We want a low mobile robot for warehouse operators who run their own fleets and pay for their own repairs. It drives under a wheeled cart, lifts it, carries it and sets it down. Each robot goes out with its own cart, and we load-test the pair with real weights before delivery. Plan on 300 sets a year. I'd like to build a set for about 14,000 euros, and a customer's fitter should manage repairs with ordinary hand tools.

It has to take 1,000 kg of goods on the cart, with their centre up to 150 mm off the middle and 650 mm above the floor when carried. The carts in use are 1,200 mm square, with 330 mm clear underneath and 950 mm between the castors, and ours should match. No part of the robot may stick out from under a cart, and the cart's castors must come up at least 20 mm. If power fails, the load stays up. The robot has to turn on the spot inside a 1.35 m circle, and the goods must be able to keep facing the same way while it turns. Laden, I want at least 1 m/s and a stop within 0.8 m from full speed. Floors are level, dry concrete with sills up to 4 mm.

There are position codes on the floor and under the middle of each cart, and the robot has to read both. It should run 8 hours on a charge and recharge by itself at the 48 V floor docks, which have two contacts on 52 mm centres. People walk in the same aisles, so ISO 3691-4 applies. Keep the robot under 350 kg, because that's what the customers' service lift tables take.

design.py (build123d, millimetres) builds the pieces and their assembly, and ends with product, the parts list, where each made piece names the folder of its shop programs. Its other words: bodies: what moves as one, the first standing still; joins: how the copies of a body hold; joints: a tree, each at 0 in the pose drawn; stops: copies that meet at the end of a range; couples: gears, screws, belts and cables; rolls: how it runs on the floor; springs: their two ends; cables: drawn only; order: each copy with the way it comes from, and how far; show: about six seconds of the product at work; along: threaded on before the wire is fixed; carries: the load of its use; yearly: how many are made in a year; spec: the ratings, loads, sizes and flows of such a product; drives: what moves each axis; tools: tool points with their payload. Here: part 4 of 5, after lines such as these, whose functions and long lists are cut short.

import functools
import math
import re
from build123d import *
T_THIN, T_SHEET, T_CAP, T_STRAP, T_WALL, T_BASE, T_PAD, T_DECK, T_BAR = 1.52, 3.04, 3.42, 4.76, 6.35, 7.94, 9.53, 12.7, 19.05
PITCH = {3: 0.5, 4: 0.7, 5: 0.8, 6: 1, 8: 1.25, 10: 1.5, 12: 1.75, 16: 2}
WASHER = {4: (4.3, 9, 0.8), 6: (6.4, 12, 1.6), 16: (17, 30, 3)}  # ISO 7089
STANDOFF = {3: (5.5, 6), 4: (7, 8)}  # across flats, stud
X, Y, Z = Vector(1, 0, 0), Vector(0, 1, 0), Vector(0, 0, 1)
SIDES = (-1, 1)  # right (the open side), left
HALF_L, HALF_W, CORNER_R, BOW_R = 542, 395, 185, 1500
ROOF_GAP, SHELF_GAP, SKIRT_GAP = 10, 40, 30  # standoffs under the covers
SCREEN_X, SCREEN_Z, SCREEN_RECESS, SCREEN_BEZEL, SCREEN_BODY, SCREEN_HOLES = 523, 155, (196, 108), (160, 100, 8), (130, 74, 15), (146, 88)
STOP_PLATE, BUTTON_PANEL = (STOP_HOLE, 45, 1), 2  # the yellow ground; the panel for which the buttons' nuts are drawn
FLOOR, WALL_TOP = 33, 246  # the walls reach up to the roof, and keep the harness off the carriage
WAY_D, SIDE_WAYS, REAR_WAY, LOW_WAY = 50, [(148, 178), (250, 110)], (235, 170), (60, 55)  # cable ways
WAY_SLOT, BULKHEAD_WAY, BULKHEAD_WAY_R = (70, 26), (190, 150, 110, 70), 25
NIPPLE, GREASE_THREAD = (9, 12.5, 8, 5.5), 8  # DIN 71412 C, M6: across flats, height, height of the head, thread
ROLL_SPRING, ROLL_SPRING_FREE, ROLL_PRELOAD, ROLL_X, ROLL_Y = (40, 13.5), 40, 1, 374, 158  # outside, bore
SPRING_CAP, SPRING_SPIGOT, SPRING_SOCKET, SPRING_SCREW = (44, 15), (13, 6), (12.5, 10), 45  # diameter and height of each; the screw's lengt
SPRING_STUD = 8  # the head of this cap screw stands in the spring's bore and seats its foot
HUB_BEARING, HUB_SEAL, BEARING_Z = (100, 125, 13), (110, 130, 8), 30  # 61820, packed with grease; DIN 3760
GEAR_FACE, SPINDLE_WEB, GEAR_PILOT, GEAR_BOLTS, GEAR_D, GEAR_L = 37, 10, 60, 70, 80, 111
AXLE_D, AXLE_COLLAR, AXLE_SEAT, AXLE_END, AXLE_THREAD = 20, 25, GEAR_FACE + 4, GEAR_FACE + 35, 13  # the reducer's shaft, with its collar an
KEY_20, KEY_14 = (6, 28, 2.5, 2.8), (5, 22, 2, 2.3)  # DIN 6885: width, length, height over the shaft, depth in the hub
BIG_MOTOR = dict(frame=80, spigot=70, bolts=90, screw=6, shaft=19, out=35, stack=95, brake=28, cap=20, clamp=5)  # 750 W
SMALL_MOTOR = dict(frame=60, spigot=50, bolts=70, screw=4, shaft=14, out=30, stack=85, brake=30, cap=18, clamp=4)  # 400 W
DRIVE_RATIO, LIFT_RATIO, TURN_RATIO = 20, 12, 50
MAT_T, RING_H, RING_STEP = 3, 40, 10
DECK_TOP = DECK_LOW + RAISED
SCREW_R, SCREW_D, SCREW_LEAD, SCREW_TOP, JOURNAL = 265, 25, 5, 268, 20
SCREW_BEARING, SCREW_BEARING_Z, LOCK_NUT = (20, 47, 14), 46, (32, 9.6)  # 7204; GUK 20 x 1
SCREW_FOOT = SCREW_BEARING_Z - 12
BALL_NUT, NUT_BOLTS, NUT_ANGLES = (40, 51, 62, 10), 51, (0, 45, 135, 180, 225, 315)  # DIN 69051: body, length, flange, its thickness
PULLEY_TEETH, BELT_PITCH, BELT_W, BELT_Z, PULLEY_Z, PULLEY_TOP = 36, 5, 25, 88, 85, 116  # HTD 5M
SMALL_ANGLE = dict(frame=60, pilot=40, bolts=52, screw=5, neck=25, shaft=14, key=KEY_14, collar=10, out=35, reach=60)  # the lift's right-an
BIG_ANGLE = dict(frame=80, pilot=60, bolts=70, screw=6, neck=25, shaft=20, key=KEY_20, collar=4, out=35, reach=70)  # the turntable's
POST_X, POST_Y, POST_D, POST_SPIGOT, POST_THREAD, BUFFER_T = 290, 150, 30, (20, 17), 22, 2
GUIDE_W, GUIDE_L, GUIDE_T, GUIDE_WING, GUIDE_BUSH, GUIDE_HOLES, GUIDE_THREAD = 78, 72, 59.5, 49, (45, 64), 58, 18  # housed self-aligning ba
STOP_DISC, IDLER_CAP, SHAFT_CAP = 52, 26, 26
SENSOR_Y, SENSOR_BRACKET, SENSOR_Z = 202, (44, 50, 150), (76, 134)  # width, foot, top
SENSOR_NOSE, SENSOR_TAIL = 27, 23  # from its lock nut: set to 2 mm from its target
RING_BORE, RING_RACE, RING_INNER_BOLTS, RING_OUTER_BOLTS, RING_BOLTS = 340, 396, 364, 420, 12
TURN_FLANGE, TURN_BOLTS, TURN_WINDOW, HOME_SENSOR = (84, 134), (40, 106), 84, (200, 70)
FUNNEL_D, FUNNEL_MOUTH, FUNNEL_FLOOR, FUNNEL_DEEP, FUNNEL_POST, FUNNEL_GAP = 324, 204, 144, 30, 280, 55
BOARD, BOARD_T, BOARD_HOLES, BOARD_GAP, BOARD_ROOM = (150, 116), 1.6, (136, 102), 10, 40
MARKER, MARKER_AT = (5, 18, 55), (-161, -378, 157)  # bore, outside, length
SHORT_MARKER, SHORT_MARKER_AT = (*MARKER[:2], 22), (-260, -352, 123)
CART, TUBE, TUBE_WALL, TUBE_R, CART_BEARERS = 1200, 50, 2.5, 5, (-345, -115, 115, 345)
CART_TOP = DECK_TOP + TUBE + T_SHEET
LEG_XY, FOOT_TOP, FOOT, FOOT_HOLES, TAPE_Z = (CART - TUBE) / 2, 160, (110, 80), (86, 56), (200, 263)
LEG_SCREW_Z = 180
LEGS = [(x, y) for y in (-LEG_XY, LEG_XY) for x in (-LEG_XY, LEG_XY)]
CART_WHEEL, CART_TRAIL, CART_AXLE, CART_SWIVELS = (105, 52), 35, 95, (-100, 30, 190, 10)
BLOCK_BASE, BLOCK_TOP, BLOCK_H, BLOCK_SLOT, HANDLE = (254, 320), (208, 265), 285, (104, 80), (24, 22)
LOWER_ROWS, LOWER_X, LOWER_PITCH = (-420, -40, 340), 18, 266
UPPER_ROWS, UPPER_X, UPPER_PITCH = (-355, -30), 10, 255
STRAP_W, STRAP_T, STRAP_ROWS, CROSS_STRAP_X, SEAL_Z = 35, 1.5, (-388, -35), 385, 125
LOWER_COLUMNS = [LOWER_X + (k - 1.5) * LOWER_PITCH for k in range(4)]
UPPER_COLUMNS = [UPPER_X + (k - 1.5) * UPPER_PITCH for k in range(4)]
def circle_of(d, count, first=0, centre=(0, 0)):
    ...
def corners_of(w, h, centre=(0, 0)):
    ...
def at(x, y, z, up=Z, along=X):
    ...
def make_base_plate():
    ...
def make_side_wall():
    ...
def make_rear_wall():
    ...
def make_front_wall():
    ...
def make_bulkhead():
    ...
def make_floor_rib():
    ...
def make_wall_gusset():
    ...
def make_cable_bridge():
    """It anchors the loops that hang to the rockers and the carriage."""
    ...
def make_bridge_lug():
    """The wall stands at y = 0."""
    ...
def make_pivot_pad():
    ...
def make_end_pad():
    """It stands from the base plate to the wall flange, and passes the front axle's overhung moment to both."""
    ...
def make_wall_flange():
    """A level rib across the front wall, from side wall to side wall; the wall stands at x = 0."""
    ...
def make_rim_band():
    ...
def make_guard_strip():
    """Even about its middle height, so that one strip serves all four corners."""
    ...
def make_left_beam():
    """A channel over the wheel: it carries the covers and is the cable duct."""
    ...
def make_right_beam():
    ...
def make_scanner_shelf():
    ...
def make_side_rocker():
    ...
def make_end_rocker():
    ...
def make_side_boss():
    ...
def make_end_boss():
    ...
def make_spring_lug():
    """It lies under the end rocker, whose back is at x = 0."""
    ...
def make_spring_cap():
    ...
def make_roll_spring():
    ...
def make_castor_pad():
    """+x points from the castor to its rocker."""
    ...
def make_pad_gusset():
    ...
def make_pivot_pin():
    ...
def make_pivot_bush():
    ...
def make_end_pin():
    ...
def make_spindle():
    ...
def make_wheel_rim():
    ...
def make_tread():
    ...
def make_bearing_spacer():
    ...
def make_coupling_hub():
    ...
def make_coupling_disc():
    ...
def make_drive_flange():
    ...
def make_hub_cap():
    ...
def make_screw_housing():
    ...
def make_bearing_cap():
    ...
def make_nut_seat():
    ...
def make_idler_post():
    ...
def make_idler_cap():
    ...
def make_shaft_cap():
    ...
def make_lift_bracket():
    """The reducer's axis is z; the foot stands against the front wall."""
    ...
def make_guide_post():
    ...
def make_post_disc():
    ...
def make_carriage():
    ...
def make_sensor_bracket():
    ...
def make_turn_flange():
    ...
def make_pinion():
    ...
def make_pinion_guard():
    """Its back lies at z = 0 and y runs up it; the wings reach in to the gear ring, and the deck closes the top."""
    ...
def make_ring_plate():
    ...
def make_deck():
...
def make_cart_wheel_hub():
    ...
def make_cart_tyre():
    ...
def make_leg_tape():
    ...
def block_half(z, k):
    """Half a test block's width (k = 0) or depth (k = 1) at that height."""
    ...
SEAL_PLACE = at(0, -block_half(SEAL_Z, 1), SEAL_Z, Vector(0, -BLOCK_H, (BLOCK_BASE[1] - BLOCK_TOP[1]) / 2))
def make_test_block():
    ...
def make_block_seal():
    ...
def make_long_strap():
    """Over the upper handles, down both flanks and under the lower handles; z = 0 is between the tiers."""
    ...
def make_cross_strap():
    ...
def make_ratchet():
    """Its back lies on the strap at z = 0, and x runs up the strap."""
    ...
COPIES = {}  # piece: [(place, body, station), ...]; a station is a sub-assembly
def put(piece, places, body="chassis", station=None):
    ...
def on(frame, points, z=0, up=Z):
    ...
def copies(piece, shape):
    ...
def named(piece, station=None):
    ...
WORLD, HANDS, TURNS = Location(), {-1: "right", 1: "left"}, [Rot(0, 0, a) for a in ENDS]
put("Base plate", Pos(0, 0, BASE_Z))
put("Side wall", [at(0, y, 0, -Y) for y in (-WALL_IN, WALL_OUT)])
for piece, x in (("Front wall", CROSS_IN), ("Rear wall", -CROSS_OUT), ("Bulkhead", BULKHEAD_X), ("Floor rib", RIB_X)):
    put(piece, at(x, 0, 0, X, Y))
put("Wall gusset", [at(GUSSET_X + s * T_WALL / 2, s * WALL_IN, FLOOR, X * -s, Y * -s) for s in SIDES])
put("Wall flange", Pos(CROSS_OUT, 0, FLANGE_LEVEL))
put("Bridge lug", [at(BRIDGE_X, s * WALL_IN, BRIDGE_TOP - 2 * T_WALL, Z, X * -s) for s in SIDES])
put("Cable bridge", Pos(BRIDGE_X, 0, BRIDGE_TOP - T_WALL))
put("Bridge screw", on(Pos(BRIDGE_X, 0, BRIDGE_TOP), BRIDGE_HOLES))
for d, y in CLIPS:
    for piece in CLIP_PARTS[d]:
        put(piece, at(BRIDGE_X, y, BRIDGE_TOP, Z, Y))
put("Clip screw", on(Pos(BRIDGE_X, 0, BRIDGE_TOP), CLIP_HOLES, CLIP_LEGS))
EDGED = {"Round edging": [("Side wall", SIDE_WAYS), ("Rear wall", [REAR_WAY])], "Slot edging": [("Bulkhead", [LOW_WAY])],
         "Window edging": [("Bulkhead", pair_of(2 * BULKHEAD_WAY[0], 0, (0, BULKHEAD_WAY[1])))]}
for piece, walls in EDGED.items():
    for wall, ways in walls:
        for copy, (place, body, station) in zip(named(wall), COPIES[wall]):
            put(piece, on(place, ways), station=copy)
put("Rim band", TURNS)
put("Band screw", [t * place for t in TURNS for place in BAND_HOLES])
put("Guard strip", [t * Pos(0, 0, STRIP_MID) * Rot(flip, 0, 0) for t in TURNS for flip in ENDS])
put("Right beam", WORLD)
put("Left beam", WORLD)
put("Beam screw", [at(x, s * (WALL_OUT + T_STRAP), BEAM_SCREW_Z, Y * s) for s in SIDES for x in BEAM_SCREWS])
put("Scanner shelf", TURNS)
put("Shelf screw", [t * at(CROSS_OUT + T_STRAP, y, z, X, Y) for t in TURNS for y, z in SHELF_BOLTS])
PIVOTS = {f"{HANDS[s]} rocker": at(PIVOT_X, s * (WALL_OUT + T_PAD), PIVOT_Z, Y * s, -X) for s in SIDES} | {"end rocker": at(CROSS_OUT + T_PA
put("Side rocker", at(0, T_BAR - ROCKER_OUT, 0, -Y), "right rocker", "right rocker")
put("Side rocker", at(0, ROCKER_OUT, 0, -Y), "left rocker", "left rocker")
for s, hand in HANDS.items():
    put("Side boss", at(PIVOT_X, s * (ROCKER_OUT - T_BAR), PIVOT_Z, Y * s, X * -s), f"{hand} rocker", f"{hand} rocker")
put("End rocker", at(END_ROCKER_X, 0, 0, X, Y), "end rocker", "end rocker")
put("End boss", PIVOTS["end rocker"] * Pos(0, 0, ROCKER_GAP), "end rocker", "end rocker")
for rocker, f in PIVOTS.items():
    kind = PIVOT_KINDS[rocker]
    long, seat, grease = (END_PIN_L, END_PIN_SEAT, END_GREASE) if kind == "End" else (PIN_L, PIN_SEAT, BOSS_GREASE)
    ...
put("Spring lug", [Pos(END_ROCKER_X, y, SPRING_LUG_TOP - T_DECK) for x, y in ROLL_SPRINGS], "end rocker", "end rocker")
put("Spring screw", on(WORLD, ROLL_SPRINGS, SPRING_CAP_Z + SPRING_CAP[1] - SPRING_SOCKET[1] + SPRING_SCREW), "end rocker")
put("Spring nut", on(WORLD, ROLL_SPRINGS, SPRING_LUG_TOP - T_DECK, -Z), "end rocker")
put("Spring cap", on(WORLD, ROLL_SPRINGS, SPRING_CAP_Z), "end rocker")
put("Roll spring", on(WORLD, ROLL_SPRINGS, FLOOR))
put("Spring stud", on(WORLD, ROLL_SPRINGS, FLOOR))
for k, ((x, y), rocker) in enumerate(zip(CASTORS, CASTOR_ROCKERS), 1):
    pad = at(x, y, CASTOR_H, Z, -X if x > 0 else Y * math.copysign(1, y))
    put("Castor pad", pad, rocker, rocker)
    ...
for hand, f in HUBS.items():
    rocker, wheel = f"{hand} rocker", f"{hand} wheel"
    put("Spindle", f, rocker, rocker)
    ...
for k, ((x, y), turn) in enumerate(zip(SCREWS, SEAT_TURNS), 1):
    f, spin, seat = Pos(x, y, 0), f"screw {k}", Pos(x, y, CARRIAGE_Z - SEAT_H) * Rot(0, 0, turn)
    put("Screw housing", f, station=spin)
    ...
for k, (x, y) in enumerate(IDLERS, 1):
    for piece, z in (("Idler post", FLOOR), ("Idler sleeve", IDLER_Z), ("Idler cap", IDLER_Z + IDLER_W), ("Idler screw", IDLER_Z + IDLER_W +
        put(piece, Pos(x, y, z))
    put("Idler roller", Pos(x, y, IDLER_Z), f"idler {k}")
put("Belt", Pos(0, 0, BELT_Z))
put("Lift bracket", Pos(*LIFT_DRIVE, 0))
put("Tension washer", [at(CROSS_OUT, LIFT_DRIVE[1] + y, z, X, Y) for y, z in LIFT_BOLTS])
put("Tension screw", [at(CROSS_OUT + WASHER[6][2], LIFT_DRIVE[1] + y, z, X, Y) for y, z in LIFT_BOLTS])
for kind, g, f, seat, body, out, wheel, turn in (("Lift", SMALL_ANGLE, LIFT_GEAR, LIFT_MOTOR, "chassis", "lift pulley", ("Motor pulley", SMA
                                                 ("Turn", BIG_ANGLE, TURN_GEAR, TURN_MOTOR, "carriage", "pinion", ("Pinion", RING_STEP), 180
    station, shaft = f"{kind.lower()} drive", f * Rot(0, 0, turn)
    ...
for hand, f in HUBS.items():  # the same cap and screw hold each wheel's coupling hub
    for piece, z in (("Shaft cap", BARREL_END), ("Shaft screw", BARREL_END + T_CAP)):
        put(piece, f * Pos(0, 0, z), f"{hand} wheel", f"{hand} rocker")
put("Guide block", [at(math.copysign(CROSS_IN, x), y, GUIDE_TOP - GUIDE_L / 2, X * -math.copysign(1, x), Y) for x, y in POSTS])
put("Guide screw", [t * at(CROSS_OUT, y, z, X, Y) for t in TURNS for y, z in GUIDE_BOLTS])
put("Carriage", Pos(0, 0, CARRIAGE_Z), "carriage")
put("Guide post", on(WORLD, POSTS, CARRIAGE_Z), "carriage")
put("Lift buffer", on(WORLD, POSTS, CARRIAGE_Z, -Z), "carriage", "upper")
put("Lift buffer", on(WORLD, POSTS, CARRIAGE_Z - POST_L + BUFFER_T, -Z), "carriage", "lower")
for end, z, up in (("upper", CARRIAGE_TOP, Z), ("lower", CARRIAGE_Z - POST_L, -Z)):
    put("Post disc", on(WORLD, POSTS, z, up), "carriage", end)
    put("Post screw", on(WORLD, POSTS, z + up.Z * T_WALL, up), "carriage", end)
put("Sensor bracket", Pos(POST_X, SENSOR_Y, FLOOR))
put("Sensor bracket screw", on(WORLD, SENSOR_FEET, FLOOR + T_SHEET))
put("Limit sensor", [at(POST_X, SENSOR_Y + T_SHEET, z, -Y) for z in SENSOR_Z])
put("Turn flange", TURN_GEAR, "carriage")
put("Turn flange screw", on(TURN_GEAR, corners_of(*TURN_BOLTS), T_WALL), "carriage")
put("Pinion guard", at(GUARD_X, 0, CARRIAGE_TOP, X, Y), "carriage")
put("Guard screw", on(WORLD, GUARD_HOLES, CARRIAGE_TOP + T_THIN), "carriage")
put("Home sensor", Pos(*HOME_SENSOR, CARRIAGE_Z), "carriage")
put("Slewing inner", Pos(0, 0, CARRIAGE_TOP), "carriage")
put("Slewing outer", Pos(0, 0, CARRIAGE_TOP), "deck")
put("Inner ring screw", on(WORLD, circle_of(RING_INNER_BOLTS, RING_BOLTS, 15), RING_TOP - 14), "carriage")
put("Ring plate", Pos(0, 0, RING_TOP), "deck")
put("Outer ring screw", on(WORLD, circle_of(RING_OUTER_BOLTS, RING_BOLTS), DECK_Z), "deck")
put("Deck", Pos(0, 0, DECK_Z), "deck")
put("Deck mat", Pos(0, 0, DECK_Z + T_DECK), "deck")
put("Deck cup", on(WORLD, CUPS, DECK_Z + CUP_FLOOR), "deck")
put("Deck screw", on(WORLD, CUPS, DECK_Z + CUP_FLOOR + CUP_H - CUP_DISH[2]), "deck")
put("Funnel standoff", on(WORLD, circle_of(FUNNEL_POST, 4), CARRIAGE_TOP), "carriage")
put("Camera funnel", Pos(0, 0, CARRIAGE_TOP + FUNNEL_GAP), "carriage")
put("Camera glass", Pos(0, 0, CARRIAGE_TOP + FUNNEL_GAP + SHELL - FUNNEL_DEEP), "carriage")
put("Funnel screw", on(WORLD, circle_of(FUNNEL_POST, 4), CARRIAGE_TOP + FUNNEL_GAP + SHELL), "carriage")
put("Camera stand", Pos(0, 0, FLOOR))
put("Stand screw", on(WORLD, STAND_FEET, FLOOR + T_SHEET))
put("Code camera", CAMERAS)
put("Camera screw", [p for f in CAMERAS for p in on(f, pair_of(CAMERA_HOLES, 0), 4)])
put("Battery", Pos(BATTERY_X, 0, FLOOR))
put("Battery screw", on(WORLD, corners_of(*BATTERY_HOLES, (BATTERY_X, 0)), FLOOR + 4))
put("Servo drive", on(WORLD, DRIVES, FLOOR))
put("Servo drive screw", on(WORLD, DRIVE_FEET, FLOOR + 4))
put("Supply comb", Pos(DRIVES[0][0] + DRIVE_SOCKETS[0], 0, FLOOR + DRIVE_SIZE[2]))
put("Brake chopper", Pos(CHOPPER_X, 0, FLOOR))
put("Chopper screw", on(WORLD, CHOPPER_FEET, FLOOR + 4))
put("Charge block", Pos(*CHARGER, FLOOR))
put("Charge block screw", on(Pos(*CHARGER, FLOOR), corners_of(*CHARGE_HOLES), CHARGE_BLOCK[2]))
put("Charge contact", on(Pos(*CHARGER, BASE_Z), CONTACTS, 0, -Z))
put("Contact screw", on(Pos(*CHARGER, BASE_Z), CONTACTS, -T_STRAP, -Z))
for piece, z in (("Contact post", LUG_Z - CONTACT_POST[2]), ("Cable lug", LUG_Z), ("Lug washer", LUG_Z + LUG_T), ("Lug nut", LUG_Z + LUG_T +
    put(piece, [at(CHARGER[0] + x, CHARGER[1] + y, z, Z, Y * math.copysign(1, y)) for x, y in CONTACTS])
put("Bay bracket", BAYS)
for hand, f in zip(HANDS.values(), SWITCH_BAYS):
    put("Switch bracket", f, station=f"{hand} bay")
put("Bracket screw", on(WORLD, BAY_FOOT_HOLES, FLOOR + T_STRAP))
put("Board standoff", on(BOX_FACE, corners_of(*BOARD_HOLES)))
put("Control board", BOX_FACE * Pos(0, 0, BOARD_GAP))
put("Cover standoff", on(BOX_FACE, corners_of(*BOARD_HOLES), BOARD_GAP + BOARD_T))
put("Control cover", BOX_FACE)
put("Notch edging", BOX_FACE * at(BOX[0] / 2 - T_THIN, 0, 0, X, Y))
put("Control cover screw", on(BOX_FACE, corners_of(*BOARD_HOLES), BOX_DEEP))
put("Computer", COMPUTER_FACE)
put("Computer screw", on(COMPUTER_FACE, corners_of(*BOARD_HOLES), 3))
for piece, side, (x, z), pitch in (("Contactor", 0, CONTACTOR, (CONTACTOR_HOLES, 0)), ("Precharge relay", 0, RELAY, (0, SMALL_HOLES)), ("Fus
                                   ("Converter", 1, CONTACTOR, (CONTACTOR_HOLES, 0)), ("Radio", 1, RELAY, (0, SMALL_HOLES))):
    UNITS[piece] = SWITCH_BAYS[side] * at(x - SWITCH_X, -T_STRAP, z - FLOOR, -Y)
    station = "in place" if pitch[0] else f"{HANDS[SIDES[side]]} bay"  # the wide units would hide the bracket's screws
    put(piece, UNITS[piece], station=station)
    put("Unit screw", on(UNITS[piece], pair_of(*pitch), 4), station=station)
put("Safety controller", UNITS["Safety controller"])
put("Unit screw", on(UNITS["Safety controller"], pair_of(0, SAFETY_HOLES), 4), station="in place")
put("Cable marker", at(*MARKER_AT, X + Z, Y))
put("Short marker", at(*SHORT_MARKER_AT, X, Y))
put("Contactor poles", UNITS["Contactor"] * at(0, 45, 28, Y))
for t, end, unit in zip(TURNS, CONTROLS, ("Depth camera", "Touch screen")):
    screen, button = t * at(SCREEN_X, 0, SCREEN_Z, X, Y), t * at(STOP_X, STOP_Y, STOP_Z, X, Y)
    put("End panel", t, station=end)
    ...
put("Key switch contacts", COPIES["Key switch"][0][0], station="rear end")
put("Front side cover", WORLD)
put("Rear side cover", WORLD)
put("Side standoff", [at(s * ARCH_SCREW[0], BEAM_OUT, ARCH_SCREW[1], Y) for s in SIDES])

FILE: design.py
put("Side cover screw", [at(s * x, HALF_W, z, Y) for s in SIDES for x, z in SKIRT_HOLES])

# test cart
QUARTERS, TIER = [Rot(0, 0, a) for a in range(0, 360, 90)], CART_TOP + BLOCK_H
put("Cart rail", [q * Pos(0, -LEG_XY, DECK_TOP + TUBE / 2) for q in QUARTERS], "deck")
put("Cart bearer", [Pos(x, 0, DECK_TOP + TUBE / 2) * Rot(0, 0, 90) for x in CART_BEARERS], "deck")
put("Cart deck", Pos(0, 0, DECK_TOP + TUBE), "deck")
put("Cart rim", [q * at(-T_SHEET / 2, T_SHEET - CART / 2, CART_TOP, -Y) for q in QUARTERS], "deck")
for k, ((x, y), swivel) in enumerate(zip(LEGS, CART_SWIVELS), 1):
    inward, foot = -math.copysign(1, x), Pos(x, y, FOOT_TOP - T_PAD)
    fork = foot * Rot(0, 0, swivel)
    put("Cart leg", Pos(x, y, (DECK_TOP + FOOT_TOP) / 2) * Rot(0, 90, 0), "deck")
    put("Cart gusset", at(x + inward * TUBE / 2, y + math.copysign(12, y), DECK_TOP, Y * -inward, X * inward), "deck")
    put("Leg tape", Pos(x, y, TAPE_Z[0]), "deck")
    for piece, out in (("Leg washer", 0), ("Leg screw", WASHER[6][2])):
        put(piece, at(x, y - TUBE / 2 - out, LEG_SCREW_Z, -Y), "deck")
    put("Cart foot", foot, "deck")
    put("Cart castor screw", on(foot, corners_of(*FOOT_HOLES), T_PAD), "deck")
    put("Cart castor nut", on(foot, corners_of(*FOOT_HOLES), -7, -Z), "deck")
    put("Cart castor plate", foot, "deck")
    put("Cart castor fork", fork, f"cart fork {k}")
    for piece in ("Cart wheel hub", "Cart tyre"):
        put(piece, fork * at(CART_TRAIL, 0, -CART_AXLE, Y), f"cart wheel {k}")
BLOCKS = [Pos(x, y, CART_TOP) for y in LOWER_ROWS for x in LOWER_COLUMNS] + [Pos(x, y, TIER + STRAP_T * (x == UPPER_COLUMNS[-1])) for y in UPPER_ROWS for x in UPPER_COLUMNS]
for k, place in enumerate(BLOCKS, 1):
    facing = place * Rot(0, 0, 180 * (k in (3, 13, 16)))
    put("Test block", facing, "deck")
    put("Block seal", facing * SEAL_PLACE, "deck")
FLANK = Vector((BLOCK_BASE[0] - BLOCK_TOP[0]) / 2, 0, BLOCK_H).normalized()
put("Long strap", [Pos(0, y, TIER) for y in STRAP_ROWS], "deck")
put("Cross strap", Pos(CROSS_STRAP_X, 0, TIER + STRAP_T), "deck")
put("Ratchet", [at(UPPER_COLUMNS[0] - block_half(190, 0), y, TIER + 190, FLANK.cross(Y), FLANK) * Pos(0, 0, STRAP_T) for y in STRAP_ROWS], "deck")

# Screws and nuts of frame, drives, lift, turntable and castors go in with medium-strength thread locker; those through the pivot pins are of class 12.9, drawn up to 300 N m
FASTENERS = {
    "Beam screw": "ISO4762 M5x10", "Shelf screw": "ISO4762 M5x10", "Pivot screw": "ISO4762 M16x90", "End screw": "ISO4762 M16x130", "Swing stop": "ISO4762 M12x30", "Castor screw": "ISO4762 M8x25",
    "Spindle screw": "ISO4762 M8x30", "Drive reducer screw": "ISO4762 M6x20", "Drive motor screw": "ISO4762 M6x20", "Axis motor screw": "ISO4762 M4x16",
    "Drive clamp screw": "ISO4762 M5x16", "Axis clamp screw": "ISO4762 M4x12",
    "Flange screw": "ISO10642 M6x20", "Cap screw": "ISO10642 M3x10", "Housing screw": "ISO10642 M6x60", "Nut screw": "ISO4762 M6x25", "Seat screw": "ISO4762 M8x35",
    "Idler screw": "ISO4762 M8x100", "Tension screw": "ISO4762 M6x16", "Lift reducer screw": "ISO7380 M5x16", "Turn reducer screw": "ISO10642 M6x16", "Shaft screw": "ISO10642 M5x12", "Guide screw": "ISO4762 M8x20",
    "Post screw": "ISO4762 M10x25", "Sensor bracket screw": "ISO4762 M5x10", "Turn flange screw": "ISO4762 M6x20", "Inner ring screw": "ISO4762 M8x45",
    "Outer ring screw": "ISO10642 M8x25", "Deck screw": "ISO10642 M8x20", "Funnel screw": "ISO7380 M4x10", "Stand screw": "ISO4762 M5x10", "Camera screw": "ISO4762 M3x8",
    "Battery screw": "ISO4762 M6x12", "Servo drive screw": "ISO4762 M4x12", "Charge block screw": "ISO4762 M5x16", "Contact screw": "ISO10642 M6x40", "Bracket screw": "ISO4762 M6x12",
    "Control cover screw": "ISO7380 M3x6", "Computer screw": "ISO4762 M3x6", "Unit screw": "ISO4762 M4x8", "Panel screw": "ISO7380 M4x8", "Screen screw": "ISO7380 M3x8",
    "Scanner screw": "ISO4762 M4x8", "Top cover screw": "ISO7380 M4x10", "Side cover screw": "ISO7380 M4x10", "Cart castor screw": "ISO4762 M8x25",
    "Bridge screw": "ISO4762 M5x12", "Clip screw": "ISO7380 M5x8", "Guard screw": "ISO7380 M4x8", "Chopper screw": "ISO4762 M4x12",
    "Spring screw": f"ISO4762 M12x{SPRING_SCREW}", "Spring stud": f"ISO4762 M{SPRING_STUD}x8", "Housing flange screw": "ISO10642 M6x16", "Band screw": "ISO7380 M4x6", "Leg screw": "ISO4762 M6x10"}

if __name__ == "__main__":
    assembly = Compound(children=[
        *copies("Base plate", make_base_plate()),  # Base plate
        *copies("Side wall", make_side_wall()),  # Side wall
        *copies("Front wall", make_front_wall()),  # Front wall
        *copies("Rear wall", make_rear_wall()),  # Rear wall
        *copies("Bulkhead", make_bulkhead()),  # Bulkhead
        *copies("Floor rib", make_floor_rib()),  # Floor rib
        *copies("Wall gusset", make_wall_gusset()),  # Wall gusset
        *copies("Wall flange", make_wall_flange()),  # Wall flange
        *copies("Bridge lug", make_bridge_lug()),  # Bridge lug
        *copies("Cable bridge", make_cable_bridge()),  # Cable bridge
        *copies("Bridge screw", make_screw(FASTENERS["Bridge screw"])),  # Bridge screw
        *copies("Large clip band", make_clip_band(8)),  # Large clip band
        *copies("Large clip liner", make_clip_liner(8)),  # Large clip liner
        *copies("Small clip band", make_clip_band(5)),  # Small clip band
        *copies("Small clip liner", make_clip_liner(5)),  # Small clip liner
        *copies("Clip screw", make_screw(FASTENERS["Clip screw"])),  # Clip screw
        *copies("Round edging", edging(WAY_D, WAY_D, WAY_D / 2, T_WALL)),  # Round edging
        *copies("Slot edging", edging(*WAY_SLOT, WAY_SLOT[1] / 2, T_WALL)),  # Slot edging
        *copies("Window edging", edging(*BULKHEAD_WAY[2:], BULKHEAD_WAY_R, T_WALL)),  # Window edging
        *copies("Rim band", make_rim_band()),  # Rim band
        *copies("Band screw", make_screw(FASTENERS["Band screw"])),  # Band screw
        *copies("Guard strip", make_guard_strip()),  # Guard strip
        *copies("Right beam", make_right_beam()),  # Right beam
        *copies("Left beam", make_left_beam()),  # Left beam
        *copies("Beam screw", make_screw(FASTENERS["Beam screw"])),  # Beam screw
        *copies("Scanner shelf", make_scanner_shelf()),  # Scanner shelf
        *copies("Shelf screw", make_screw(FASTENERS["Shelf screw"])),  # Shelf screw
        *copies("Side rocker", make_side_rocker()),  # Side rocker
        *copies("Side boss", make_side_boss()),  # Side boss
        *copies("End rocker", make_end_rocker()),  # End rocker
        *copies("End boss", make_end_boss()),  # End boss
        *copies("Pivot pad", make_pivot_pad()),  # Pivot pad
        *copies("Pivot pin", make_pivot_pin()),  # Pivot pin
        *copies("Pivot screw", make_screw(FASTENERS["Pivot screw"])),  # Pivot screw
        *copies("Pivot washer", make_washer(*WASHER[16])),  # Pivot washer
        *copies("Pivot nut", make_nut(16)),  # Pivot nut
        *copies("Swing stop", make_screw(FASTENERS["Swing stop"])),  # Swing stop
        *copies("Stop nut", make_nut(12)),  # Stop nut
        *copies("Pivot bush", make_pivot_bush()),  # Pivot bush
        *copies("End pad", make_end_pad()),  # End pad
        *copies("End pin", make_end_pin()),  # End pin
        *copies("End screw", make_screw(FASTENERS["End screw"])),  # End screw
        *copies("Spring lug", make_spring_lug()),  # Spring lug
        *copies("Spring screw", make_screw(FASTENERS["Spring screw"])),  # Spring screw
        *copies("Spring nut", make_nut(12)),  # Spring nut
        *copies("Spring cap", make_spring_cap()),  # Spring cap
        *copies("Roll spring", make_roll_spring()),  # Roll spring
        *copies("Spring stud", make_screw(FASTENERS["Spring stud"])),  # Spring stud
        *copies("Grease nipple", make_grease_nipple()),  # Grease nipple
        *copies("Castor pad", make_castor_pad()),  # Castor pad
        *copies("Pad gusset", make_pad_gusset()),  # Pad gusset
        *copies("Castor screw", make_screw(FASTENERS["Castor screw"])),  # Castor screw
        *copies("Castor nut", make_nut(8)),  # Castor nut
        *copies("Castor plate", make_castor_plate()),  # Castor plate
        *copies("Castor fork", make_castor_fork()),  # Castor fork
        *copies("Castor wheel", make_castor_wheel()),  # Castor wheel
        *copies("Spindle", make_spindle()),  # Spindle
        *copies("Spindle screw", make_screw(FASTENERS["Spindle screw"])),  # Spindle screw
        *copies("Drive reducer", make_drive_reducer()),  # Drive reducer
        *copies("Drive reducer output", make_drive_output()),  # Drive reducer output
        *copies("Drive reducer screw", make_screw(FASTENERS["Drive reducer screw"])),  # Drive reducer screw
        *copies("Drive stator", make_stator(BIG_MOTOR)),  # Drive stator
        *copies("Drive brake", make_brake(BIG_MOTOR)),  # Drive brake
        *copies("Drive encoder", make_encoder(BIG_MOTOR)),  # Drive encoder
        *copies("Drive rotor", make_rotor(BIG_MOTOR)),  # Drive rotor
        *copies("Drive reducer input", make_reducer_input(BIG_MOTOR)),  # Drive reducer input
        *copies("Drive clamp screw", make_screw(FASTENERS["Drive clamp screw"])),  # Drive clamp screw
        *copies("Drive motor screw", make_screw(FASTENERS["Drive motor screw"])),  # Drive motor screw
        *copies("Wheel key", make_key(AXLE_D, KEY_20)),  # Wheel key
        *copies("Hub bearing inner", make_bearing_ring(HUB_BEARING, False)),  # Hub bearing inner
        *copies("Hub bearing outer", make_bearing_ring(HUB_BEARING, True)),  # Hub bearing outer
        *copies("Hub bearing balls", make_bearing_balls(HUB_BEARING)),  # Hub bearing balls
        *copies("Hub seal", make_hub_seal()),  # Hub seal
        *copies("Hub circlip", make_circlip()),  # Hub circlip
        *copies("Wheel rim", make_wheel_rim()),  # Wheel rim
        *copies("Tread", make_tread()),  # Tread
        *copies("Bearing spacer", make_bearing_spacer()),  # Bearing spacer
        *copies("Coupling hub", make_coupling_hub()),  # Coupling hub
        *copies("Coupling disc", make_coupling_disc()),  # Coupling disc
        *copies("Drive flange", make_drive_flange()),  # Drive flange
        *copies("Flange screw", make_screw(FASTENERS["Flange screw"])),  # Flange screw
        *copies("Hub cap", make_hub_cap()),  # Hub cap
        *copies("Cap screw", make_screw(FASTENERS["Cap screw"])),  # Cap screw
        *copies("Screw housing", make_screw_housing()),  # Screw housing
        *copies("Housing flange screw", make_screw(FASTENERS["Housing flange screw"])),  # Housing flange screw
        *copies("End cap", make_end_cap()),  # End cap
        *copies("Bearing cap", make_bearing_cap()),  # Bearing cap
        *copies("Housing screw", make_screw(FASTENERS["Housing screw"])),  # Housing screw
        *copies("Screw bearing inner", make_bearing_ring(SCREW_BEARING, False)),  # Screw bearing inner
        *copies("Screw bearing outer", make_bearing_ring(SCREW_BEARING, True, sealed=True)),  # Screw bearing outer
        *copies("Screw bearing balls", make_bearing_balls(SCREW_BEARING)),  # Screw bearing balls
        *copies("Ball screw", make_ball_screw()),  # Ball screw
        *copies("Lock nut", make_lock_nut()),  # Lock nut
        *copies("Screw pulley", make_screw_pulley()),  # Screw pulley
        *copies("Screw key", make_key(JOURNAL, KEY_20)),  # Screw key
        *copies("Ball nut", make_ball_nut()),  # Ball nut
        *copies("Nut seat", make_nut_seat()),  # Nut seat
        *copies("Nut screw", make_screw(FASTENERS["Nut screw"])),  # Nut screw
        *copies("Seat screw", make_screw(FASTENERS["Seat screw"])),  # Seat screw
        *copies("Idler post", make_idler_post()),  # Idler post
        *copies("Idler sleeve", make_idler_sleeve()),  # Idler sleeve
        *copies("Idler cap", make_idler_cap()),  # Idler cap
        *copies("Idler screw", make_screw(FASTENERS["Idler screw"])),  # Idler screw
        *copies("Idler roller", make_idler_roller()),  # Idler roller
        *copies("Belt", make_belt()),  # Belt
        *copies("Lift bracket", make_lift_bracket()),  # Lift bracket
        *copies("Tension washer", make_washer(*WASHER[6])),  # Tension washer
        *copies("Tension screw", make_screw(FASTENERS["Tension screw"])),  # Tension screw
        *copies("Lift reducer", make_angle_reducer(SMALL_ANGLE)),  # Lift reducer
        *copies("Lift reducer output", make_angle_output(SMALL_ANGLE)),  # Lift reducer output
        *copies("Axis stator", make_stator(SMALL_MOTOR)),  # Axis stator
        *copies("Axis brake", make_brake(SMALL_MOTOR)),  # Axis brake
        *copies("Axis encoder", make_encoder(SMALL_MOTOR)),  # Axis encoder
        *copies("Axis rotor", make_rotor(SMALL_MOTOR)),  # Axis rotor
        *copies("Lift reducer input", make_reducer_input(SMALL_MOTOR)),  # Lift reducer input
        *copies("Axis clamp screw", make_screw(FASTENERS["Axis clamp screw"])),  # Axis clamp screw
        *copies("Axis motor screw", make_screw(FASTENERS["Axis motor screw"])),  # Axis motor screw
        *copies("Lift reducer screw", make_screw(FASTENERS["Lift reducer screw"])),  # Lift reducer screw
        *copies("Lift key", make_key(SMALL_ANGLE["shaft"], KEY_14)),  # Lift key
        *copies("Motor pulley", make_motor_pulley()),  # Motor pulley
        *copies("Shaft cap", make_shaft_cap()),  # Shaft cap
        *copies("Shaft screw", make_screw(FASTENERS["Shaft screw"])),  # Shaft screw
        *copies("Turn reducer", make_angle_reducer(BIG_ANGLE)),  # Turn reducer
        *copies("Turn reducer output", make_angle_output(BIG_ANGLE)),  # Turn reducer output
        *copies("Turn reducer input", make_reducer_input(SMALL_MOTOR)),  # Turn reducer input
        *copies("Turn reducer screw", make_screw(FASTENERS["Turn reducer screw"])),  # Turn reducer screw
        *copies("Turn key", make_key(BIG_ANGLE["shaft"], KEY_20)),  # Turn key
        *copies("Pinion", make_pinion()),  # Pinion
        *copies("Guide block", make_guide_block()),  # Guide block
        *copies("Guide screw", make_screw(FASTENERS["Guide screw"])),  # Guide screw
        *copies("Carriage", make_carriage()),  # Carriage
        *copies("Guide post", make_guide_post()),  # Guide post
        *copies("Lift buffer", make_washer(POST_D - 0.8, STOP_DISC, BUFFER_T)),  # Lift buffer
        *copies("Post disc", make_post_disc()),  # Post disc
        *copies("Post screw", make_screw(FASTENERS["Post screw"])),  # Post screw
        *copies("Sensor bracket", make_sensor_bracket()),  # Sensor bracket
        *copies("Sensor bracket screw", make_screw(FASTENERS["Sensor bracket screw"])),  # Sensor bracket screw
        *copies("Limit sensor", make_proximity_sensor()),  # Limit sensor
        *copies("Turn flange", make_turn_flange()),  # Turn flange
        *copies("Turn flange screw", make_screw(FASTENERS["Turn flange screw"])),  # Turn flange screw

        *copies("Pinion guard", make_pinion_guard()),  # Pinion guard
        *copies("Guard screw", make_screw(FASTENERS["Guard screw"])),  # Guard screw
        *copies("Home sensor", make_proximity_sensor()),  # Home sensor
        *copies("Slewing inner", make_slewing_inner()),  # Slewing inner
        *copies("Slewing outer", make_slewing_outer()),  # Slewing outer
        *copies("Inner ring screw", make_screw(FASTENERS["Inner ring screw"])),  # Inner ring screw
        *copies("Ring plate", make_ring_plate()),  # Ring plate
        *copies("Outer ring screw", make_screw(FASTENERS["Outer ring screw"])),  # Outer ring screw
        *copies("Deck", make_deck()),  # Deck
        *copies("Deck mat", make_deck_mat()),  # Deck mat
        *copies("Deck cup", make_deck_cup()),  # Deck cup
        *copies("Deck screw", make_screw(FASTENERS["Deck screw"])),  # Deck screw
        *copies("Funnel standoff", make_standoff(4, FUNNEL_GAP)),  # Funnel standoff
        *copies("Camera funnel", make_camera_funnel()),  # Camera funnel
        *copies("Camera glass", make_camera_glass()),  # Camera glass
        *copies("Funnel screw", make_screw(FASTENERS["Funnel screw"])),  # Funnel screw
        *copies("Camera stand", make_camera_stand()),  # Camera stand
        *copies("Stand screw", make_screw(FASTENERS["Stand screw"])),  # Stand screw
        *copies("Code camera", make_code_camera()),  # Code camera
        *copies("Camera screw", make_screw(FASTENERS["Camera screw"])),  # Camera screw
        *copies("Battery", make_battery()),  # Battery
        *copies("Battery screw", make_screw(FASTENERS["Battery screw"])),  # Battery screw
        *copies("Servo drive", make_servo_drive()),  # Servo drive
        *copies("Servo drive screw", make_screw(FASTENERS["Servo drive screw"])),  # Servo drive screw
        *copies("Supply comb", make_supply_comb()),  # Supply comb
        *copies("Brake chopper", make_brake_chopper()),  # Brake chopper
        *copies("Chopper screw", make_screw(FASTENERS["Chopper screw"])),  # Chopper screw
        *copies("Charge block", make_charge_block()),  # Charge block
        *copies("Charge block screw", make_screw(FASTENERS["Charge block screw"])),  # Charge block screw
        *copies("Charge contact", make_charge_contact()),  # Charge contact
        *copies("Contact screw", make_screw(FASTENERS["Contact screw"])),  # Contact screw
        *copies("Contact post", make_contact_post()),  # Contact post
        *copies("Cable lug", make_cable_lug()),  # Cable lug
        *copies("Lug washer", make_washer(*WASHER[6])),  # Lug washer
        *copies("Lug nut", make_nut(6)),  # Lug nut
        *copies("Bay bracket", make_bay_bracket()),  # Bay bracket
        *copies("Switch bracket", make_switch_bracket()),  # Switch bracket
        *copies("Bracket screw", make_screw(FASTENERS["Bracket screw"])),  # Bracket screw
        *copies("Board standoff", make_standoff(3, BOARD_GAP)),  # Board standoff
        *copies("Control board", make_control_board()),  # Control board
        *copies("Cover standoff", make_standoff(3, BOARD_ROOM)),  # Cover standoff
        *copies("Control cover", make_control_cover()),  # Control cover
        *copies("Notch edging", make_notch_edging()),  # Notch edging
        *copies("Control cover screw", make_screw(FASTENERS["Control cover screw"])),  # Control cover screw
        *copies("Computer", make_computer()),  # Computer
        *copies("Computer screw", make_screw(FASTENERS["Computer screw"])),  # Computer screw
        *copies("Contactor", make_contactor()),  # Contactor
        *copies("Unit screw", make_screw(FASTENERS["Unit screw"])),  # Unit screw
        *copies("Precharge relay", make_precharge_relay()),  # Precharge relay
        *copies("Safety controller", make_safety_controller()),  # Safety controller
        *copies("Fuse holder", make_fuse_holder()),  # Fuse holder
        *copies("Converter", make_converter()),  # Converter
        *copies("Radio", make_radio()),  # Radio
        *copies("Cable marker", make_washer(*MARKER)),  # Cable marker
        *copies("Short marker", make_washer(*SHORT_MARKER)),  # Short marker
        *copies("Contactor poles", make_contactor_poles()),  # Contactor poles
        *copies("End panel", make_end_panel()),  # End panel
        *copies("Panel washer", make_washer(*WASHER[4])),  # Panel washer
        *copies("Panel screw", make_screw(FASTENERS["Panel screw"])),  # Panel screw
        *copies("Sounder", make_sounder()),  # Sounder
        *copies("Sounder nut", make_barrel_nut()),  # Sounder nut
        *copies("Rescue socket", make_rescue_socket()),  # Rescue socket
        *copies("Rescue socket nut", make_barrel_nut()),  # Rescue socket nut
        *copies("Depth camera", make_depth_camera()),  # Depth camera
        *copies("Screen screw", make_screw(FASTENERS["Screen screw"])),  # Screen screw
        *copies("Stop button", make_stop_body()),  # Stop button
        *copies("Stop button head", make_stop_head()),  # Stop button head
        *copies("Stop button contacts", make_stop_contacts()),  # Stop button contacts
        *copies("Stop plate", make_washer(*STOP_PLATE)),  # Stop plate
        *copies("Stop button nut", make_stop_nut()),  # Stop button nut
        *copies("Left light", make_left_light()),  # Left light
        *copies("Right light", make_right_light()),  # Right light
        *copies("Bumper", make_bumper()),  # Bumper
        *copies("Scanner", make_scanner()),  # Scanner
        *copies("Scanner screw", make_screw(FASTENERS["Scanner screw"])),  # Scanner screw
        *copies("Beam standoff", make_standoff(4, ROOF_GAP)),  # Beam standoff
        *copies("Shelf standoff", make_standoff(4, SHELF_GAP)),  # Shelf standoff
        *copies("Top cover", make_top_cover()),  # Top cover
        *copies("Roof plug", make_roof_plug()),  # Roof plug
        *copies("Top cover screw", make_screw(FASTENERS["Top cover screw"])),  # Top cover screw
        *copies("Start button", make_start_button()),  # Start button
        *copies("Start button cap", make_start_button_cap()),  # Start button cap
        *copies("Start button nut", make_barrel_nut()),  # Start button nut
        *copies("Key switch", make_key_switch()),  # Key switch
        *copies("Key switch lock", make_key_switch_lock()),  # Key switch lock
        *copies("Key switch nut", make_key_switch_nut()),  # Key switch nut
        *copies("Key switch contacts", make_key_switch_contacts()),  # Key switch contacts
        *copies("Touch screen", make_touch_screen()),  # Touch screen
        *copies("Front side cover", make_front_side_cover()),  # Front side cover
        *copies("Rear side cover", make_rear_side_cover()),  # Rear side cover
        *copies("Side standoff", make_standoff(4, SKIRT_GAP)),  # Side standoff
        *copies("Side cover screw", make_screw(FASTENERS["Side cover screw"])),  # Side cover screw
        *copies("Cart rail", make_cart_rail()),  # Cart rail
        *copies("Cart bearer", make_cart_bearer()),  # Cart bearer
        *copies("Cart deck", make_cart_deck()),  # Cart deck
        *copies("Cart rim", make_cart_rim()),  # Cart rim
        *copies("Cart leg", make_cart_leg()),  # Cart leg
        *copies("Cart gusset", make_cart_gusset()),  # Cart gusset
        *copies("Leg tape", make_leg_tape()),  # Leg tape
        *copies("Leg washer", make_washer(*WASHER[6])),  # Leg washer
        *copies("Leg screw", make_screw(FASTENERS["Leg screw"])),  # Leg screw
        *copies("Cart foot", make_cart_foot()),  # Cart foot
        *copies("Cart castor screw", make_screw(FASTENERS["Cart castor screw"])),  # Cart castor screw
        *copies("Cart castor nut", make_nut(8)),  # Cart castor nut
        *copies("Cart castor plate", make_cart_castor_plate()),  # Cart castor plate
        *copies("Cart castor fork", make_cart_castor_fork()),  # Cart castor fork
        *copies("Cart wheel hub", make_cart_wheel_hub()),  # Cart wheel hub
        *copies("Cart tyre", make_cart_tyre()),  # Cart tyre
        *copies("Test block", make_test_block()),  # Test block
        *copies("Block seal", make_block_seal()),  # Block seal
        *copies("Long strap", make_long_strap()),  # Long strap
        *copies("Cross strap", make_cross_strap()),  # Cross strap
        *copies("Ratchet", make_ratchet()),  # Ratchet
    ])


# ================================================================ the product
BLACK, GREY, WHITE, S355, S235, C45, ALU = "#1b1c1e paint", "#55585c paint", "#eceef0 plastic", "structural steel S355", "mild steel S235", "steel C45", "aluminium 6061-T6"


def made(material, finish, *pieces, **more):
    return {p: {"folder": p.lower().replace(" ", "_"), "material": material, "finish": finish, **more} for p in pieces}


def unit(name, material, **parts):
    """A bought unit: each part with its finish, its grams, and other words."""
    return {p.replace("_", " "): {"bought": name, "material": material, "finish": finish, "grams": grams, **(more[0] if more else {})} for p, (finish, grams, *more) in parts.items()}


def threads(d, z0, z1, points=((0, 0),), frame=WORLD, male=False, pitch=None):
    ends = lambda x, y, z: [round(v, 3) for v in (frame * Pos(x, y, z)).position]
    return [{"male": male, "d": d, "pitch": pitch or PITCH[d], "from": ends(x, y, z0), "to": ends(x, y, z1)} for x, y in points]


def standoff(piece, d, length):
    stud = STANDOFF[d][1]
    return {piece: {"bought": f"male-female hexagon standoff M{d} x {length} + {stud}", "material": "brass", "finish": "nickel", "threads": threads(d, -stud, 0, male=True) + threads(d, length - stud, length)}}


def servo(size, name, grams):
    return unit(name, "aluminium", **{f"{size}_{p}": (finish, round(grams * share)) for p, finish, share in (("stator", BLACK, 0.58), ("rotor", "steel", 0.2), ("brake", "dark grey paint", 0.18), ("encoder", "black plastic", 0.04))})


def clamp_thread(m):
    return {"threads": threads(m["clamp"], -m["clamp"] - 2, -4 * m["clamp"] + 2, frame=clamp_screw(m))}


def angle_reducer(kind, g, ratio, rating, grams):
    tapped = threads(g["screw"], -11, 0, circle_of(g["bolts"], 4, 45)) + threads(4, 0, 14, circle_of(SMALL_MOTOR["bolts"], 4, 45), angle_motor_seat(g))
    return unit(f"right-angle planetary reducer, frame {g['frame']}, {ratio}:1, {rating}", "steel", **{f"{kind}_reducer": ("aluminium", grams[0], {"threads": tapped}), f"{kind}_reducer_input": ("steel", 150, clamp_thread(SMALL_MOTOR)),
                f"{kind}_reducer_output": ("steel", grams[1], {"threads": threads(5, g["out"] - 13, g["out"])})})


PROP, SOFT, SCREEN_THREADS = {"prop": True}, {"flexible": True}, {"threads": threads(3, 0, 6.5, corners_of(*SCREEN_HOLES))}
SENSOR = ("nickel", 30, {"threads": threads(12, 0, SENSOR_NOSE, male=True, pitch=1)})
BARREL, BARREL_NUT = {"threads": threads(22, -16, 0, male=True, pitch=1)}, ("nickel", 5, {"threads": threads(22, -BUTTON_PANEL - 3, -BUTTON_PANEL, pitch=1)})
SCREW_FINISHES = dict.fromkeys(("Cap screw", "Control cover screw", "Pivot screw", "End screw"), "blackened steel") | dict.fromkeys(("Band screw", "Leg screw"), "zinc steel")
pieces = {
    **made(S355, BLACK, "Base plate", "Side wall", "Front wall", "Rear wall", "Bulkhead", "Floor rib", "Wall gusset", "Wall flange", "Bridge lug", "Pivot pad", "End pad", "Side rocker", "Side boss", "End rocker", "End boss", "Spring lug", "Castor pad", "Pad gusset", "Lift bracket"),
    **made(S355, "zinc steel", "Post disc"),
    **made(S235, BLACK, "Rim band", "Scanner shelf", "Bay bracket", "Switch bracket", "Camera stand", "Sensor bracket", "Cable bridge"),
    **made(S235, GREY, "Right beam", "Left beam"),
    **made(S235, "zinc steel", "Bearing cap", "Idler cap", "Shaft cap", "Turn flange"),
    **made("steel DC01", "#2a2b2d paint", "Control cover", "Pinion guard"),
    **made("alloy steel 42CrMo4", "blackened steel", "Pivot pin", "End pin", "Pinion"),
    **made("phosphor bronze", "bronze", "Pivot bush", "Coupling disc"),
    **made(C45, "blackened steel", "Spindle", "Coupling hub", "Drive flange", "Bearing spacer", "Screw housing", "Nut seat", "Idler post", "Spring cap"),
    **made(C45, "#2a2b2d paint", "Wheel rim"),
    **made("hardened shaft steel", "ground steel", "Guide post"),
    **made("TPU", "#1d1d1f rubber", "Tread"),
    **made("aluminium 5052-H32", "#202123 paint", "Hub cap"),
    **made(ALU, "aluminium", "Carriage", "Ring plate", "Deck"),
    **made("rubber NBR", "#4a4b50 rubber", "Deck mat"),
    **made("brass C360", "brass", "Deck cup"),
    **made("ABS", "#dfe0ee plastic", "Guard strip"),
    **made("ABS", WHITE, "Top cover", "Front side cover", "Rear side cover"),
    **made("ABS", "#232426 plastic", "End panel"),
    **made("ABS", "#45474c plastic", "Camera funnel"),
    **made("acetal (POM)", "black plastic", "Charge block"),
    **made("copper", "nickel", "Charge contact"),
    **made("brass C360", "nickel", "Contact post"),
    **made("FR4", "green", "Control board"),
    **made(S235, "#222325 paint", "Cart rail", "Cart bearer", "Cart leg", "Cart gusset", "Cart foot", "Cart deck", "Cart rim"),
    **{piece: {"bought": name, **({"finish": SCREW_FINISHES[piece]} if piece in SCREW_FINISHES else {})} for piece, name in FASTENERS.items()},
    **{f"{p} nut": {"bought": f"ISO4032 M{d}"} for p, d in (("Pivot", 16), ("Stop", 12), ("Spring", 12), ("Castor", 8), ("Cart castor", 8), ("Lug", 6))},
    **{f"{p} washer": {"bought": f"ISO7089 M{d}"} for p, d in (("Pivot", 16), ("Tension", 6), ("Lug", 6), ("Leg", 6), ("Panel", 4))},
    **unit("P-clip 5 mm, band 12 wide, rubber-lined steel, M5", "steel", Small_clip_band=("zinc steel", 4.2), Small_clip_liner=("black rubber", 0.6, SOFT | {"material": "rubber"})),
    **unit("P-clip 8 mm, band 12 wide, rubber-lined steel, M5", "steel", Large_clip_band=("zinc steel", 4.9), Large_clip_liner=("black rubber", 0.9, SOFT | {"material": "rubber"})),
    **{p: {"bought": f"rubber edging channel for {t} mm sheet, cut to length", "material": "rubber EPDM", "finish": "black rubber", **SOFT} for p, t in (*((p, 6) for p in EDGED), ("Notch edging", 1.5))},
    **unit("rectangular blanking grommet 44 x 24 for a 3 mm panel", "rubber EPDM", Roof_plug=("black rubber", 4)),
    **unit("bare ring terminal 10 mm2, M6", "copper", Cable_lug=("tin", 3.6)),
    **{p: {"bought": f"parallel key DIN 6885 A {k[0]} x {k[0]} x {k[1]}", "material": "steel", "finish": "steel"} for p, k in (("Wheel key", KEY_20), ("Screw key", KEY_20), ("Lift key", KEY_14), ("Turn key", KEY_20))},
    **standoff("Board standoff", 3, BOARD_GAP), **standoff("Cover standoff", 3, BOARD_ROOM), **standoff("Beam standoff", 4, ROOF_GAP), **standoff("Shelf standoff", 4, SHELF_GAP),
    **standoff("Side standoff", 4, SKIRT_GAP), **standoff("Funnel standoff", 4, FUNNEL_GAP),
    **servo("Drive", "servo motor 48 V 750 W, 2.4 N m at 3000 rpm, with 24 V spring-applied brake of 3.2 N m and absolute safety encoder", 3300),
    **servo("Axis", "servo motor 48 V 400 W, 1.27 N m at 3000 rpm, with 24 V spring-applied brake of 2 N m and absolute encoder", 1700),
    **unit(f"planetary reducer, frame 80, {DRIVE_RATIO}:1, 120 N m", "steel", Drive_reducer_output=("steel", 800, {"threads": threads(5, AXLE_END - AXLE_THREAD, AXLE_END)}), Drive_reducer_input=("steel", 250, clamp_thread(BIG_MOTOR)),
           Drive_reducer=("aluminium", 1700, {"threads": threads(6, GEAR_FACE - 13, GEAR_FACE, circle_of(GEAR_BOLTS, 4, 45)) + threads(6, 0, 14, circle_of(BIG_MOTOR["bolts"], 4, 45), DRIVE_MOTOR_SEAT)})),
    **angle_reducer("Lift", SMALL_ANGLE, LIFT_RATIO, "40 N m", (1200, 420)), **angle_reducer("Turn", BIG_ANGLE, TURN_RATIO, "120 N m, 2500 N radial", (2900, 1050)),
    **unit("thin section ball bearing 61820, 100 x 125 x 13, 18.3 kN", "bearing steel", Hub_bearing_inner=("ground steel", 127), Hub_bearing_outer=("ground steel", 150), Hub_bearing_balls=("brass", 38)),
    **unit("sealed angular contact ball bearing 7204-2RS, greased for life, 20 x 47 x 14, 13 kN", "bearing steel", Screw_bearing_inner=("ground steel", 32), Screw_bearing_outer=("ground steel", 58), Screw_bearing_balls=("brass", 18)),
    **unit("rotary shaft seal 110 x 130 x 8", "rubber NBR", Hub_seal=("black rubber", 45)),
    **unit("bore end cap 40 x 7", "rubber NBR", End_cap=("black rubber", 9)),
    **unit("grease nipple M6, DIN 71412 C, 90 degrees", "steel", Grease_nipple=("zinc steel", 8.3, {"threads": threads(6, -NIPPLE[3], 0, male=True)})),
    **unit("shaft circlip DIN 471 100 x 3, groove 96.5 x 3.15", "spring steel", Hub_circlip=("blackened steel", 51)),
    **unit(f"polyurethane spring 40 x 13.5, free length {ROLL_SPRING_FREE}, 95 Shore A, 1500 N/mm", "TPU", Roll_spring=("#b8392e rubber", 54)),
    **unit("twin-wheel AGV swivel castor 75, two free crowned polyurethane wheels 30 wide, 550 kg", "steel", Castor_fork=("zinc steel", 720), Castor_wheel=("#2b2b2d rubber", 480), Castor_plate=("zinc steel", 480)),
    **unit("ball screw and nut 25 x 5, thread 152 long, 16.9 kN", "bearing steel", Ball_nut=("grey steel", 368, {"threads": threads(SCREW_D, -BALL_NUT[1], 0, pitch=SCREW_LEAD)}),
           Ball_screw=("bright steel", 760, {"threads": threads(SCREW_D, PULLEY_TOP, SCREW_TOP, male=True, pitch=SCREW_LEAD) + threads(JOURNAL, SCREW_FOOT, SCREW_BEARING_Z, male=True, pitch=1)})),
    **unit("self-locking shaft nut GUK M20 x 1", "steel", Lock_nut=("zinc steel", 26, {"threads": threads(JOURNAL, -LOCK_NUT[1], 0, pitch=1)})),
    **unit("timing pulley HTD 5M, 36 teeth, 25 mm belt, bore 20, keyway", "steel", Screw_pulley=("blackened steel", 520)),
    **unit("timing pulley HTD 5M, 36 teeth, 25 mm belt, bore 14, keyway", "steel", Motor_pulley=("blackened steel", 520)),
    **unit("timing belt HTD 5M, 25 wide, endless, 2050 long", "rubber", Belt=("black rubber", 180, SOFT)),
    **unit("smooth idler roller 44 x 29 on two ball bearings, bore 15", "steel", Idler_sleeve=("steel", 60), Idler_roller=("steel", 210)),
    **unit("housed linear ball bush 30, self-aligning by 0.5 degree, block 78 x 72 x 59.5, 1570 N", "aluminium", Guide_block=("aluminium", 735, {"threads": threads(8, 0, GUIDE_THREAD, corners_of(GUIDE_HOLES, GUIDE_HOLES))})),
    **unit("buffer washer for a 30 mm shaft, 52 x 2", "rubber NBR", Lift_buffer=("black rubber", 4)),
    **unit("sealed four-point slewing ring bearing, module 3, 150 outside teeth", "bearing steel", Slewing_inner=("grey steel", 8600),
           Slewing_outer=("grey steel", 7900, {"threads": threads(8, RING_H - 20, RING_H, circle_of(RING_OUTER_BOLTS, RING_BOLTS))})),
    **unit("lithium iron phosphate battery 48 V 40 Ah, 60 A, 120 A for 10 s, with protection board, thermistor, isolating contactor and fused charging port", "steel", Battery=("#27313d paint", 19000)),
    **unit("servo drive 48 V, 20 A, 60 A peak, CAN, safe stop 1, safe torque off, brake output", "aluminium", Servo_drive=("#3a3d42 paint", 480)),
    **unit("braking chopper 56 V with its resistor of 1 ohm, 3 kW for 2 s, with thermal switch", "aluminium", Brake_chopper=("aluminium", 650)),
    **unit("plug-on two-pole supply busbar 48 V 100 A", "pa6", Supply_comb=("orange plastic", 210)),
    **unit("DC contactor 100 A, 24 V coil, with mirror contact", "pa6", Contactor=("#121213 plastic", 380), Contactor_poles=("nickel", 60)),
    **unit("precharge relay 48 V 10 A with a resistor of 10 ohm, 24 V coil", "pa6", Precharge_relay=("#3f6ea8 plastic", 110)),
    **unit("two-channel safety controller 24 V 3 W, PL d, with speed monitor, switching edge inputs and delayed outputs", "pa6", Safety_controller=("#1e1f21 plastic", 300)),
    **unit("cable marker sleeve 18 x 55", "pvc", Cable_marker=("#c8962c plastic", 8)),
    **unit("cable marker sleeve 18 x 22", "pvc", Short_marker=("#c8962c plastic", 3)),
    **unit("fuse holder with 80 A 58 V fuse", "pa6", Fuse_holder=("#b9bcc0 plastic", 70)),
    **unit("DC converter 48 V to 24 V, 10 A, fused", "aluminium", Converter=("aluminium", 300)),
    **unit("WLAN radio module 24 V 3 W", "aluminium", Radio=("dark grey paint", 90)),
    **unit("fanless navigation computer 24 V 25 W with inertial sensor", "aluminium", Computer=("#3a3d42 paint", 1100)),
    **unit("safety laser scanner 24 V 4 W, two stop outputs, inputs to switch its field", "pc", Scanner=("#141416 plastic", 260)),
    **unit("code-reading camera 24 V 3 W", "aluminium", Code_camera=("grey paint", 110)),
    **unit("cover glass 142 x 142 x 2", "glass", Camera_glass=("clear", 100)),
    **unit("inductive proximity sensor M12 x 1, range 4 mm, 24 V", "brass", Limit_sensor=SENSOR, Home_sensor=SENSOR),
    **unit("touch screen 5 inch, 24 V 4 W", "pc", Touch_screen=("#9ea3ab plastic", 300, SCREEN_THREADS)),
    **unit("depth camera 24 V 4 W, two stop outputs", "pc", Depth_camera=("#101114 plastic", 280, SCREEN_THREADS)),
    **unit("emergency stop button 22 mm, 30 mm head, twist release, 2 NC", "pa6", Stop_button=("yellow plastic", 14, {"threads": threads(22, -13, -0.5, male=True, pitch=1.5)}), Stop_button_head=("red plastic", 9),
           Stop_button_nut=("grey plastic", 4, {"threads": threads(22, -BUTTON_PANEL - 6, -BUTTON_PANEL, pitch=1.5)}), Stop_button_contacts=("grey plastic", 28)),
    **unit("yellow legend plate 45 for a 22 mm button", "pc", Stop_plate=("yellow plastic", 1.5)),
    **unit("panel push button 22 mm, momentary, flush, 5 A, lit 24 V", "stainless steel 304", Start_button=("stainless steel", 28.8, BARREL), Start_button_cap=("#3fae5a paint", 4.8), Start_button_nut=BARREL_NUT),
    **unit("panel key switch 22 mm, 3 positions, maintained, 2 NO", "pa6", Key_switch=("black plastic", 12, {"threads": threads(22, -16, -2, male=True, pitch=1.5)}), Key_switch_lock=("chrome", 24, {"material": "zinc"}),
           Key_switch_nut=("grey plastic", 2.5, {"threads": threads(22, -BUTTON_PANEL - 5, -BUTTON_PANEL, pitch=1.5)}), Key_switch_contacts=("grey plastic", 31)),
    **unit("panel socket 22 mm, two keyed pins, 24 V 5 A", "pa6", Rescue_socket=("black plastic", 18, BARREL), Rescue_socket_nut=BARREL_NUT),
    **unit("panel sounder 22 mm, 24 V 0.5 W", "pa6", Sounder=("black plastic", 20, BARREL), Sounder_nut=BARREL_NUT),
    **unit("self-adhesive LED light strip, blue, 24 V 3 W, under a polycarbonate diffuser", "pc", Left_light=("#cfe0ff plastic", 25)),
    **unit("self-adhesive LED light strip, blue, 24 V 3 W, under a mirrored polycarbonate diffuser", "pc", Right_light=("#cfe0ff plastic", 25)),
    **unit("self-adhesive safety switching edge 24 V, EPDM, with an end resistor of 8k2", "rubber EPDM", Bumper=("#26272a rubber", 420)),
    **unit("swivel castor 105 x 52, polyurethane, 500 kg", "steel", Cart_castor_fork=("zinc steel", 700), Cart_wheel_hub=("#c3c6c8 paint", 800), Cart_tyre=("#b5474f rubber", 180), Cart_castor_plate=("zinc steel", 600)),
    **unit("retro-reflective tape", "pet", Leg_tape=("#dfe0ee plastic", 5, SOFT)),
    **unit("test weight 50 kg, steel-clad concrete", "concrete", Test_block=("#252628 paint", 49990, PROP), Block_seal=("brass", 10, PROP)),
    **unit("ratchet strap 35 mm, polyester webbing", "fabric", Long_strap=("#ff7a22 fabric", 130, PROP), Ratchet=("#b3a56f steel", 600, PROP | {"material": "steel"})),
    **unit("lashing strap 35 mm, polyester webbing", "fabric", Cross_strap=("#ff7a22 fabric", 90, PROP)),
}
pieces["Sensor bracket"]["threads"] = [t for z in SENSOR_Z for t in threads(12, 0, T_SHEET, frame=at(0, 0, z - FLOOR, Y), pitch=1)]
pieces["Carriage"]["threads"] = threads(12, 0, T_BAR, [HOME_SENSOR], pitch=1)

# The cart and its load only rest on the deck. They are listed with it, though the cart stays behind on its castors once the deck sinks 3 mm
bodies = {"chassis": []}
for piece, where in COPIES.items():
    for copy, (place, body, station) in zip(named(piece), where):
        bodies.setdefault(body, []).append(copy)


def joined(how, first, second):
    """Pairs copies in their order; where one piece has more copies, they share the other's evenly."""
    a, b = ([p] if p[-1].isdigit() else named(p) for p in (first, second))
    count = max(len(a), len(b))
    return [[a[k * len(a) // count], b[k * len(b) // count], how] for k in range(count)]


CART_CORNERS = ((1, 4), (1, 2), (3, 4), (3, 2))  # the rails over each leg
joins = [
    # MIG fillet welds
    *(j for wall in ("Side wall", "Front wall", "Rear wall", "Bulkhead", "Floor rib", "Wall gusset", "End pad", "Rim band") for j in joined("weld", wall, "Base plate")),

    *(j for wall in ("Front wall", "Rear wall", "Bulkhead", "Floor rib", "Wall gusset", "Wall flange", "Pivot pad", "Bridge lug") for j in joined("weld", wall, "Side wall")),
    *joined("weld", "End pad", "Front wall"), *joined("weld", "Wall flange", "Front wall"), *joined("weld", "End pad", "Wall flange"), *joined("weld", "End boss", "End rocker"),
    *joined("weld", "Side boss", "Side rocker"), *joined("weld", "Spring lug", "End rocker"),
    *([copy, rocker, "weld"] for p in ("Castor pad", "Pad gusset") for copy, rocker in zip(named(p), named("Side rocker") + 2 * named("End rocker"))),
    *joined("weld", "Pad gusset", "Castor pad"),
    *([f"Cart rail-{k}", f"Cart rail-{k % 4 + 1}", "weld"] for k in range(1, 5)),
    *([bearer, f"Cart rail-{k}", "weld"] for bearer in named("Cart bearer") for k in (1, 3)),
    *([leg, f"Cart rail-{k}", "weld"] for leg, rails in zip(named("Cart leg"), CART_CORNERS) for k in rails),
    *([gusset, f"Cart rail-{rails[0]}", "weld"] for gusset, rails in zip(named("Cart gusset"), CART_CORNERS)),
    *joined("weld", "Cart gusset", "Cart leg"), *joined("weld", "Cart foot", "Cart leg"), *joined("weld", "Cart rail", "Cart deck"),
    *joined("weld", "Cart bearer", "Cart deck"), *joined("weld", "Cart rim", "Cart deck"),
    # fits, clamps and bonds; a bearing's ring that turns under its load is tight, and the other a push fit that is held at both faces
    *([bush, boss, "press"] for rocker, boss in zip(PIVOTS, named("Side boss") + named("End boss")) for bush in named("Pivot bush", rocker)),
    *joined("press", "Hub bearing outer", "Wheel rim"), *joined("press", "Hub seal", "Wheel rim"), *joined("snap", "Hub circlip", "Spindle"),
    *([buffer, post, "press"] for buffer, post in zip(named("Lift buffer"), 2 * named("Guide post"))),
    *joined("press", "Screw bearing inner", "Ball screw"), *joined("press", "End cap", "Screw housing"),
    *joined("clamp", "Drive reducer input", "Drive rotor"), ["Lift reducer input-1", "Axis rotor-1", "clamp"], ["Turn reducer input-1", "Axis rotor-2", "clamp"],
    *([copy, wall, "snap"] for p in EDGED for copy, (place, body, wall) in zip(named(p), COPIES[p])), *joined("snap", "Notch edging", "Control cover"), *joined("snap", "Roof plug", "Top cover"),
    *joined("overmould", "Tread", "Wheel rim"),  # keyed into the grooves of the knurled and primed rim
    *joined("press", "Supply comb", "Servo drive"),  # it plugs onto their sockets
    *joined("glue", "Deck mat", "Deck"), *joined("glue", "Guard strip", "Rim band"), *joined("glue", "Bumper", "Rim band"),
    *joined("glue", "Left light", "End panel"), *joined("glue", "Right light", "End panel"), *joined("glue", "Camera glass", "Camera funnel"), *joined("glue", "Leg tape", "Cart leg"),
    # the load
    *joined("rests", "Cart bearer", "Deck mat"),
    *([f"Test block-{k}", "Cart deck-1", "rests"] for k in range(1, 13)),
    *([f"Test block-{k + 12}", f"Test block-{k}", "rests"] for k in (1, 2, 3, 5, 6, 7)),
    *(["Cross strap-1", f"Test block-{k}", "tie"] for k in (16, 20)),
    *([f"Long strap-{row + 1}", f"Test block-{k + 4 * row}", "tie"] for row in (0, 1) for k in (13, 16)),
]


def hinge(name, on, moves, at, axis, **more):
    return {"name": name, "type": "hinge", "on": on, "moves": moves, "at": [round(v, 2) for v in at], "axis": list(axis), **more}
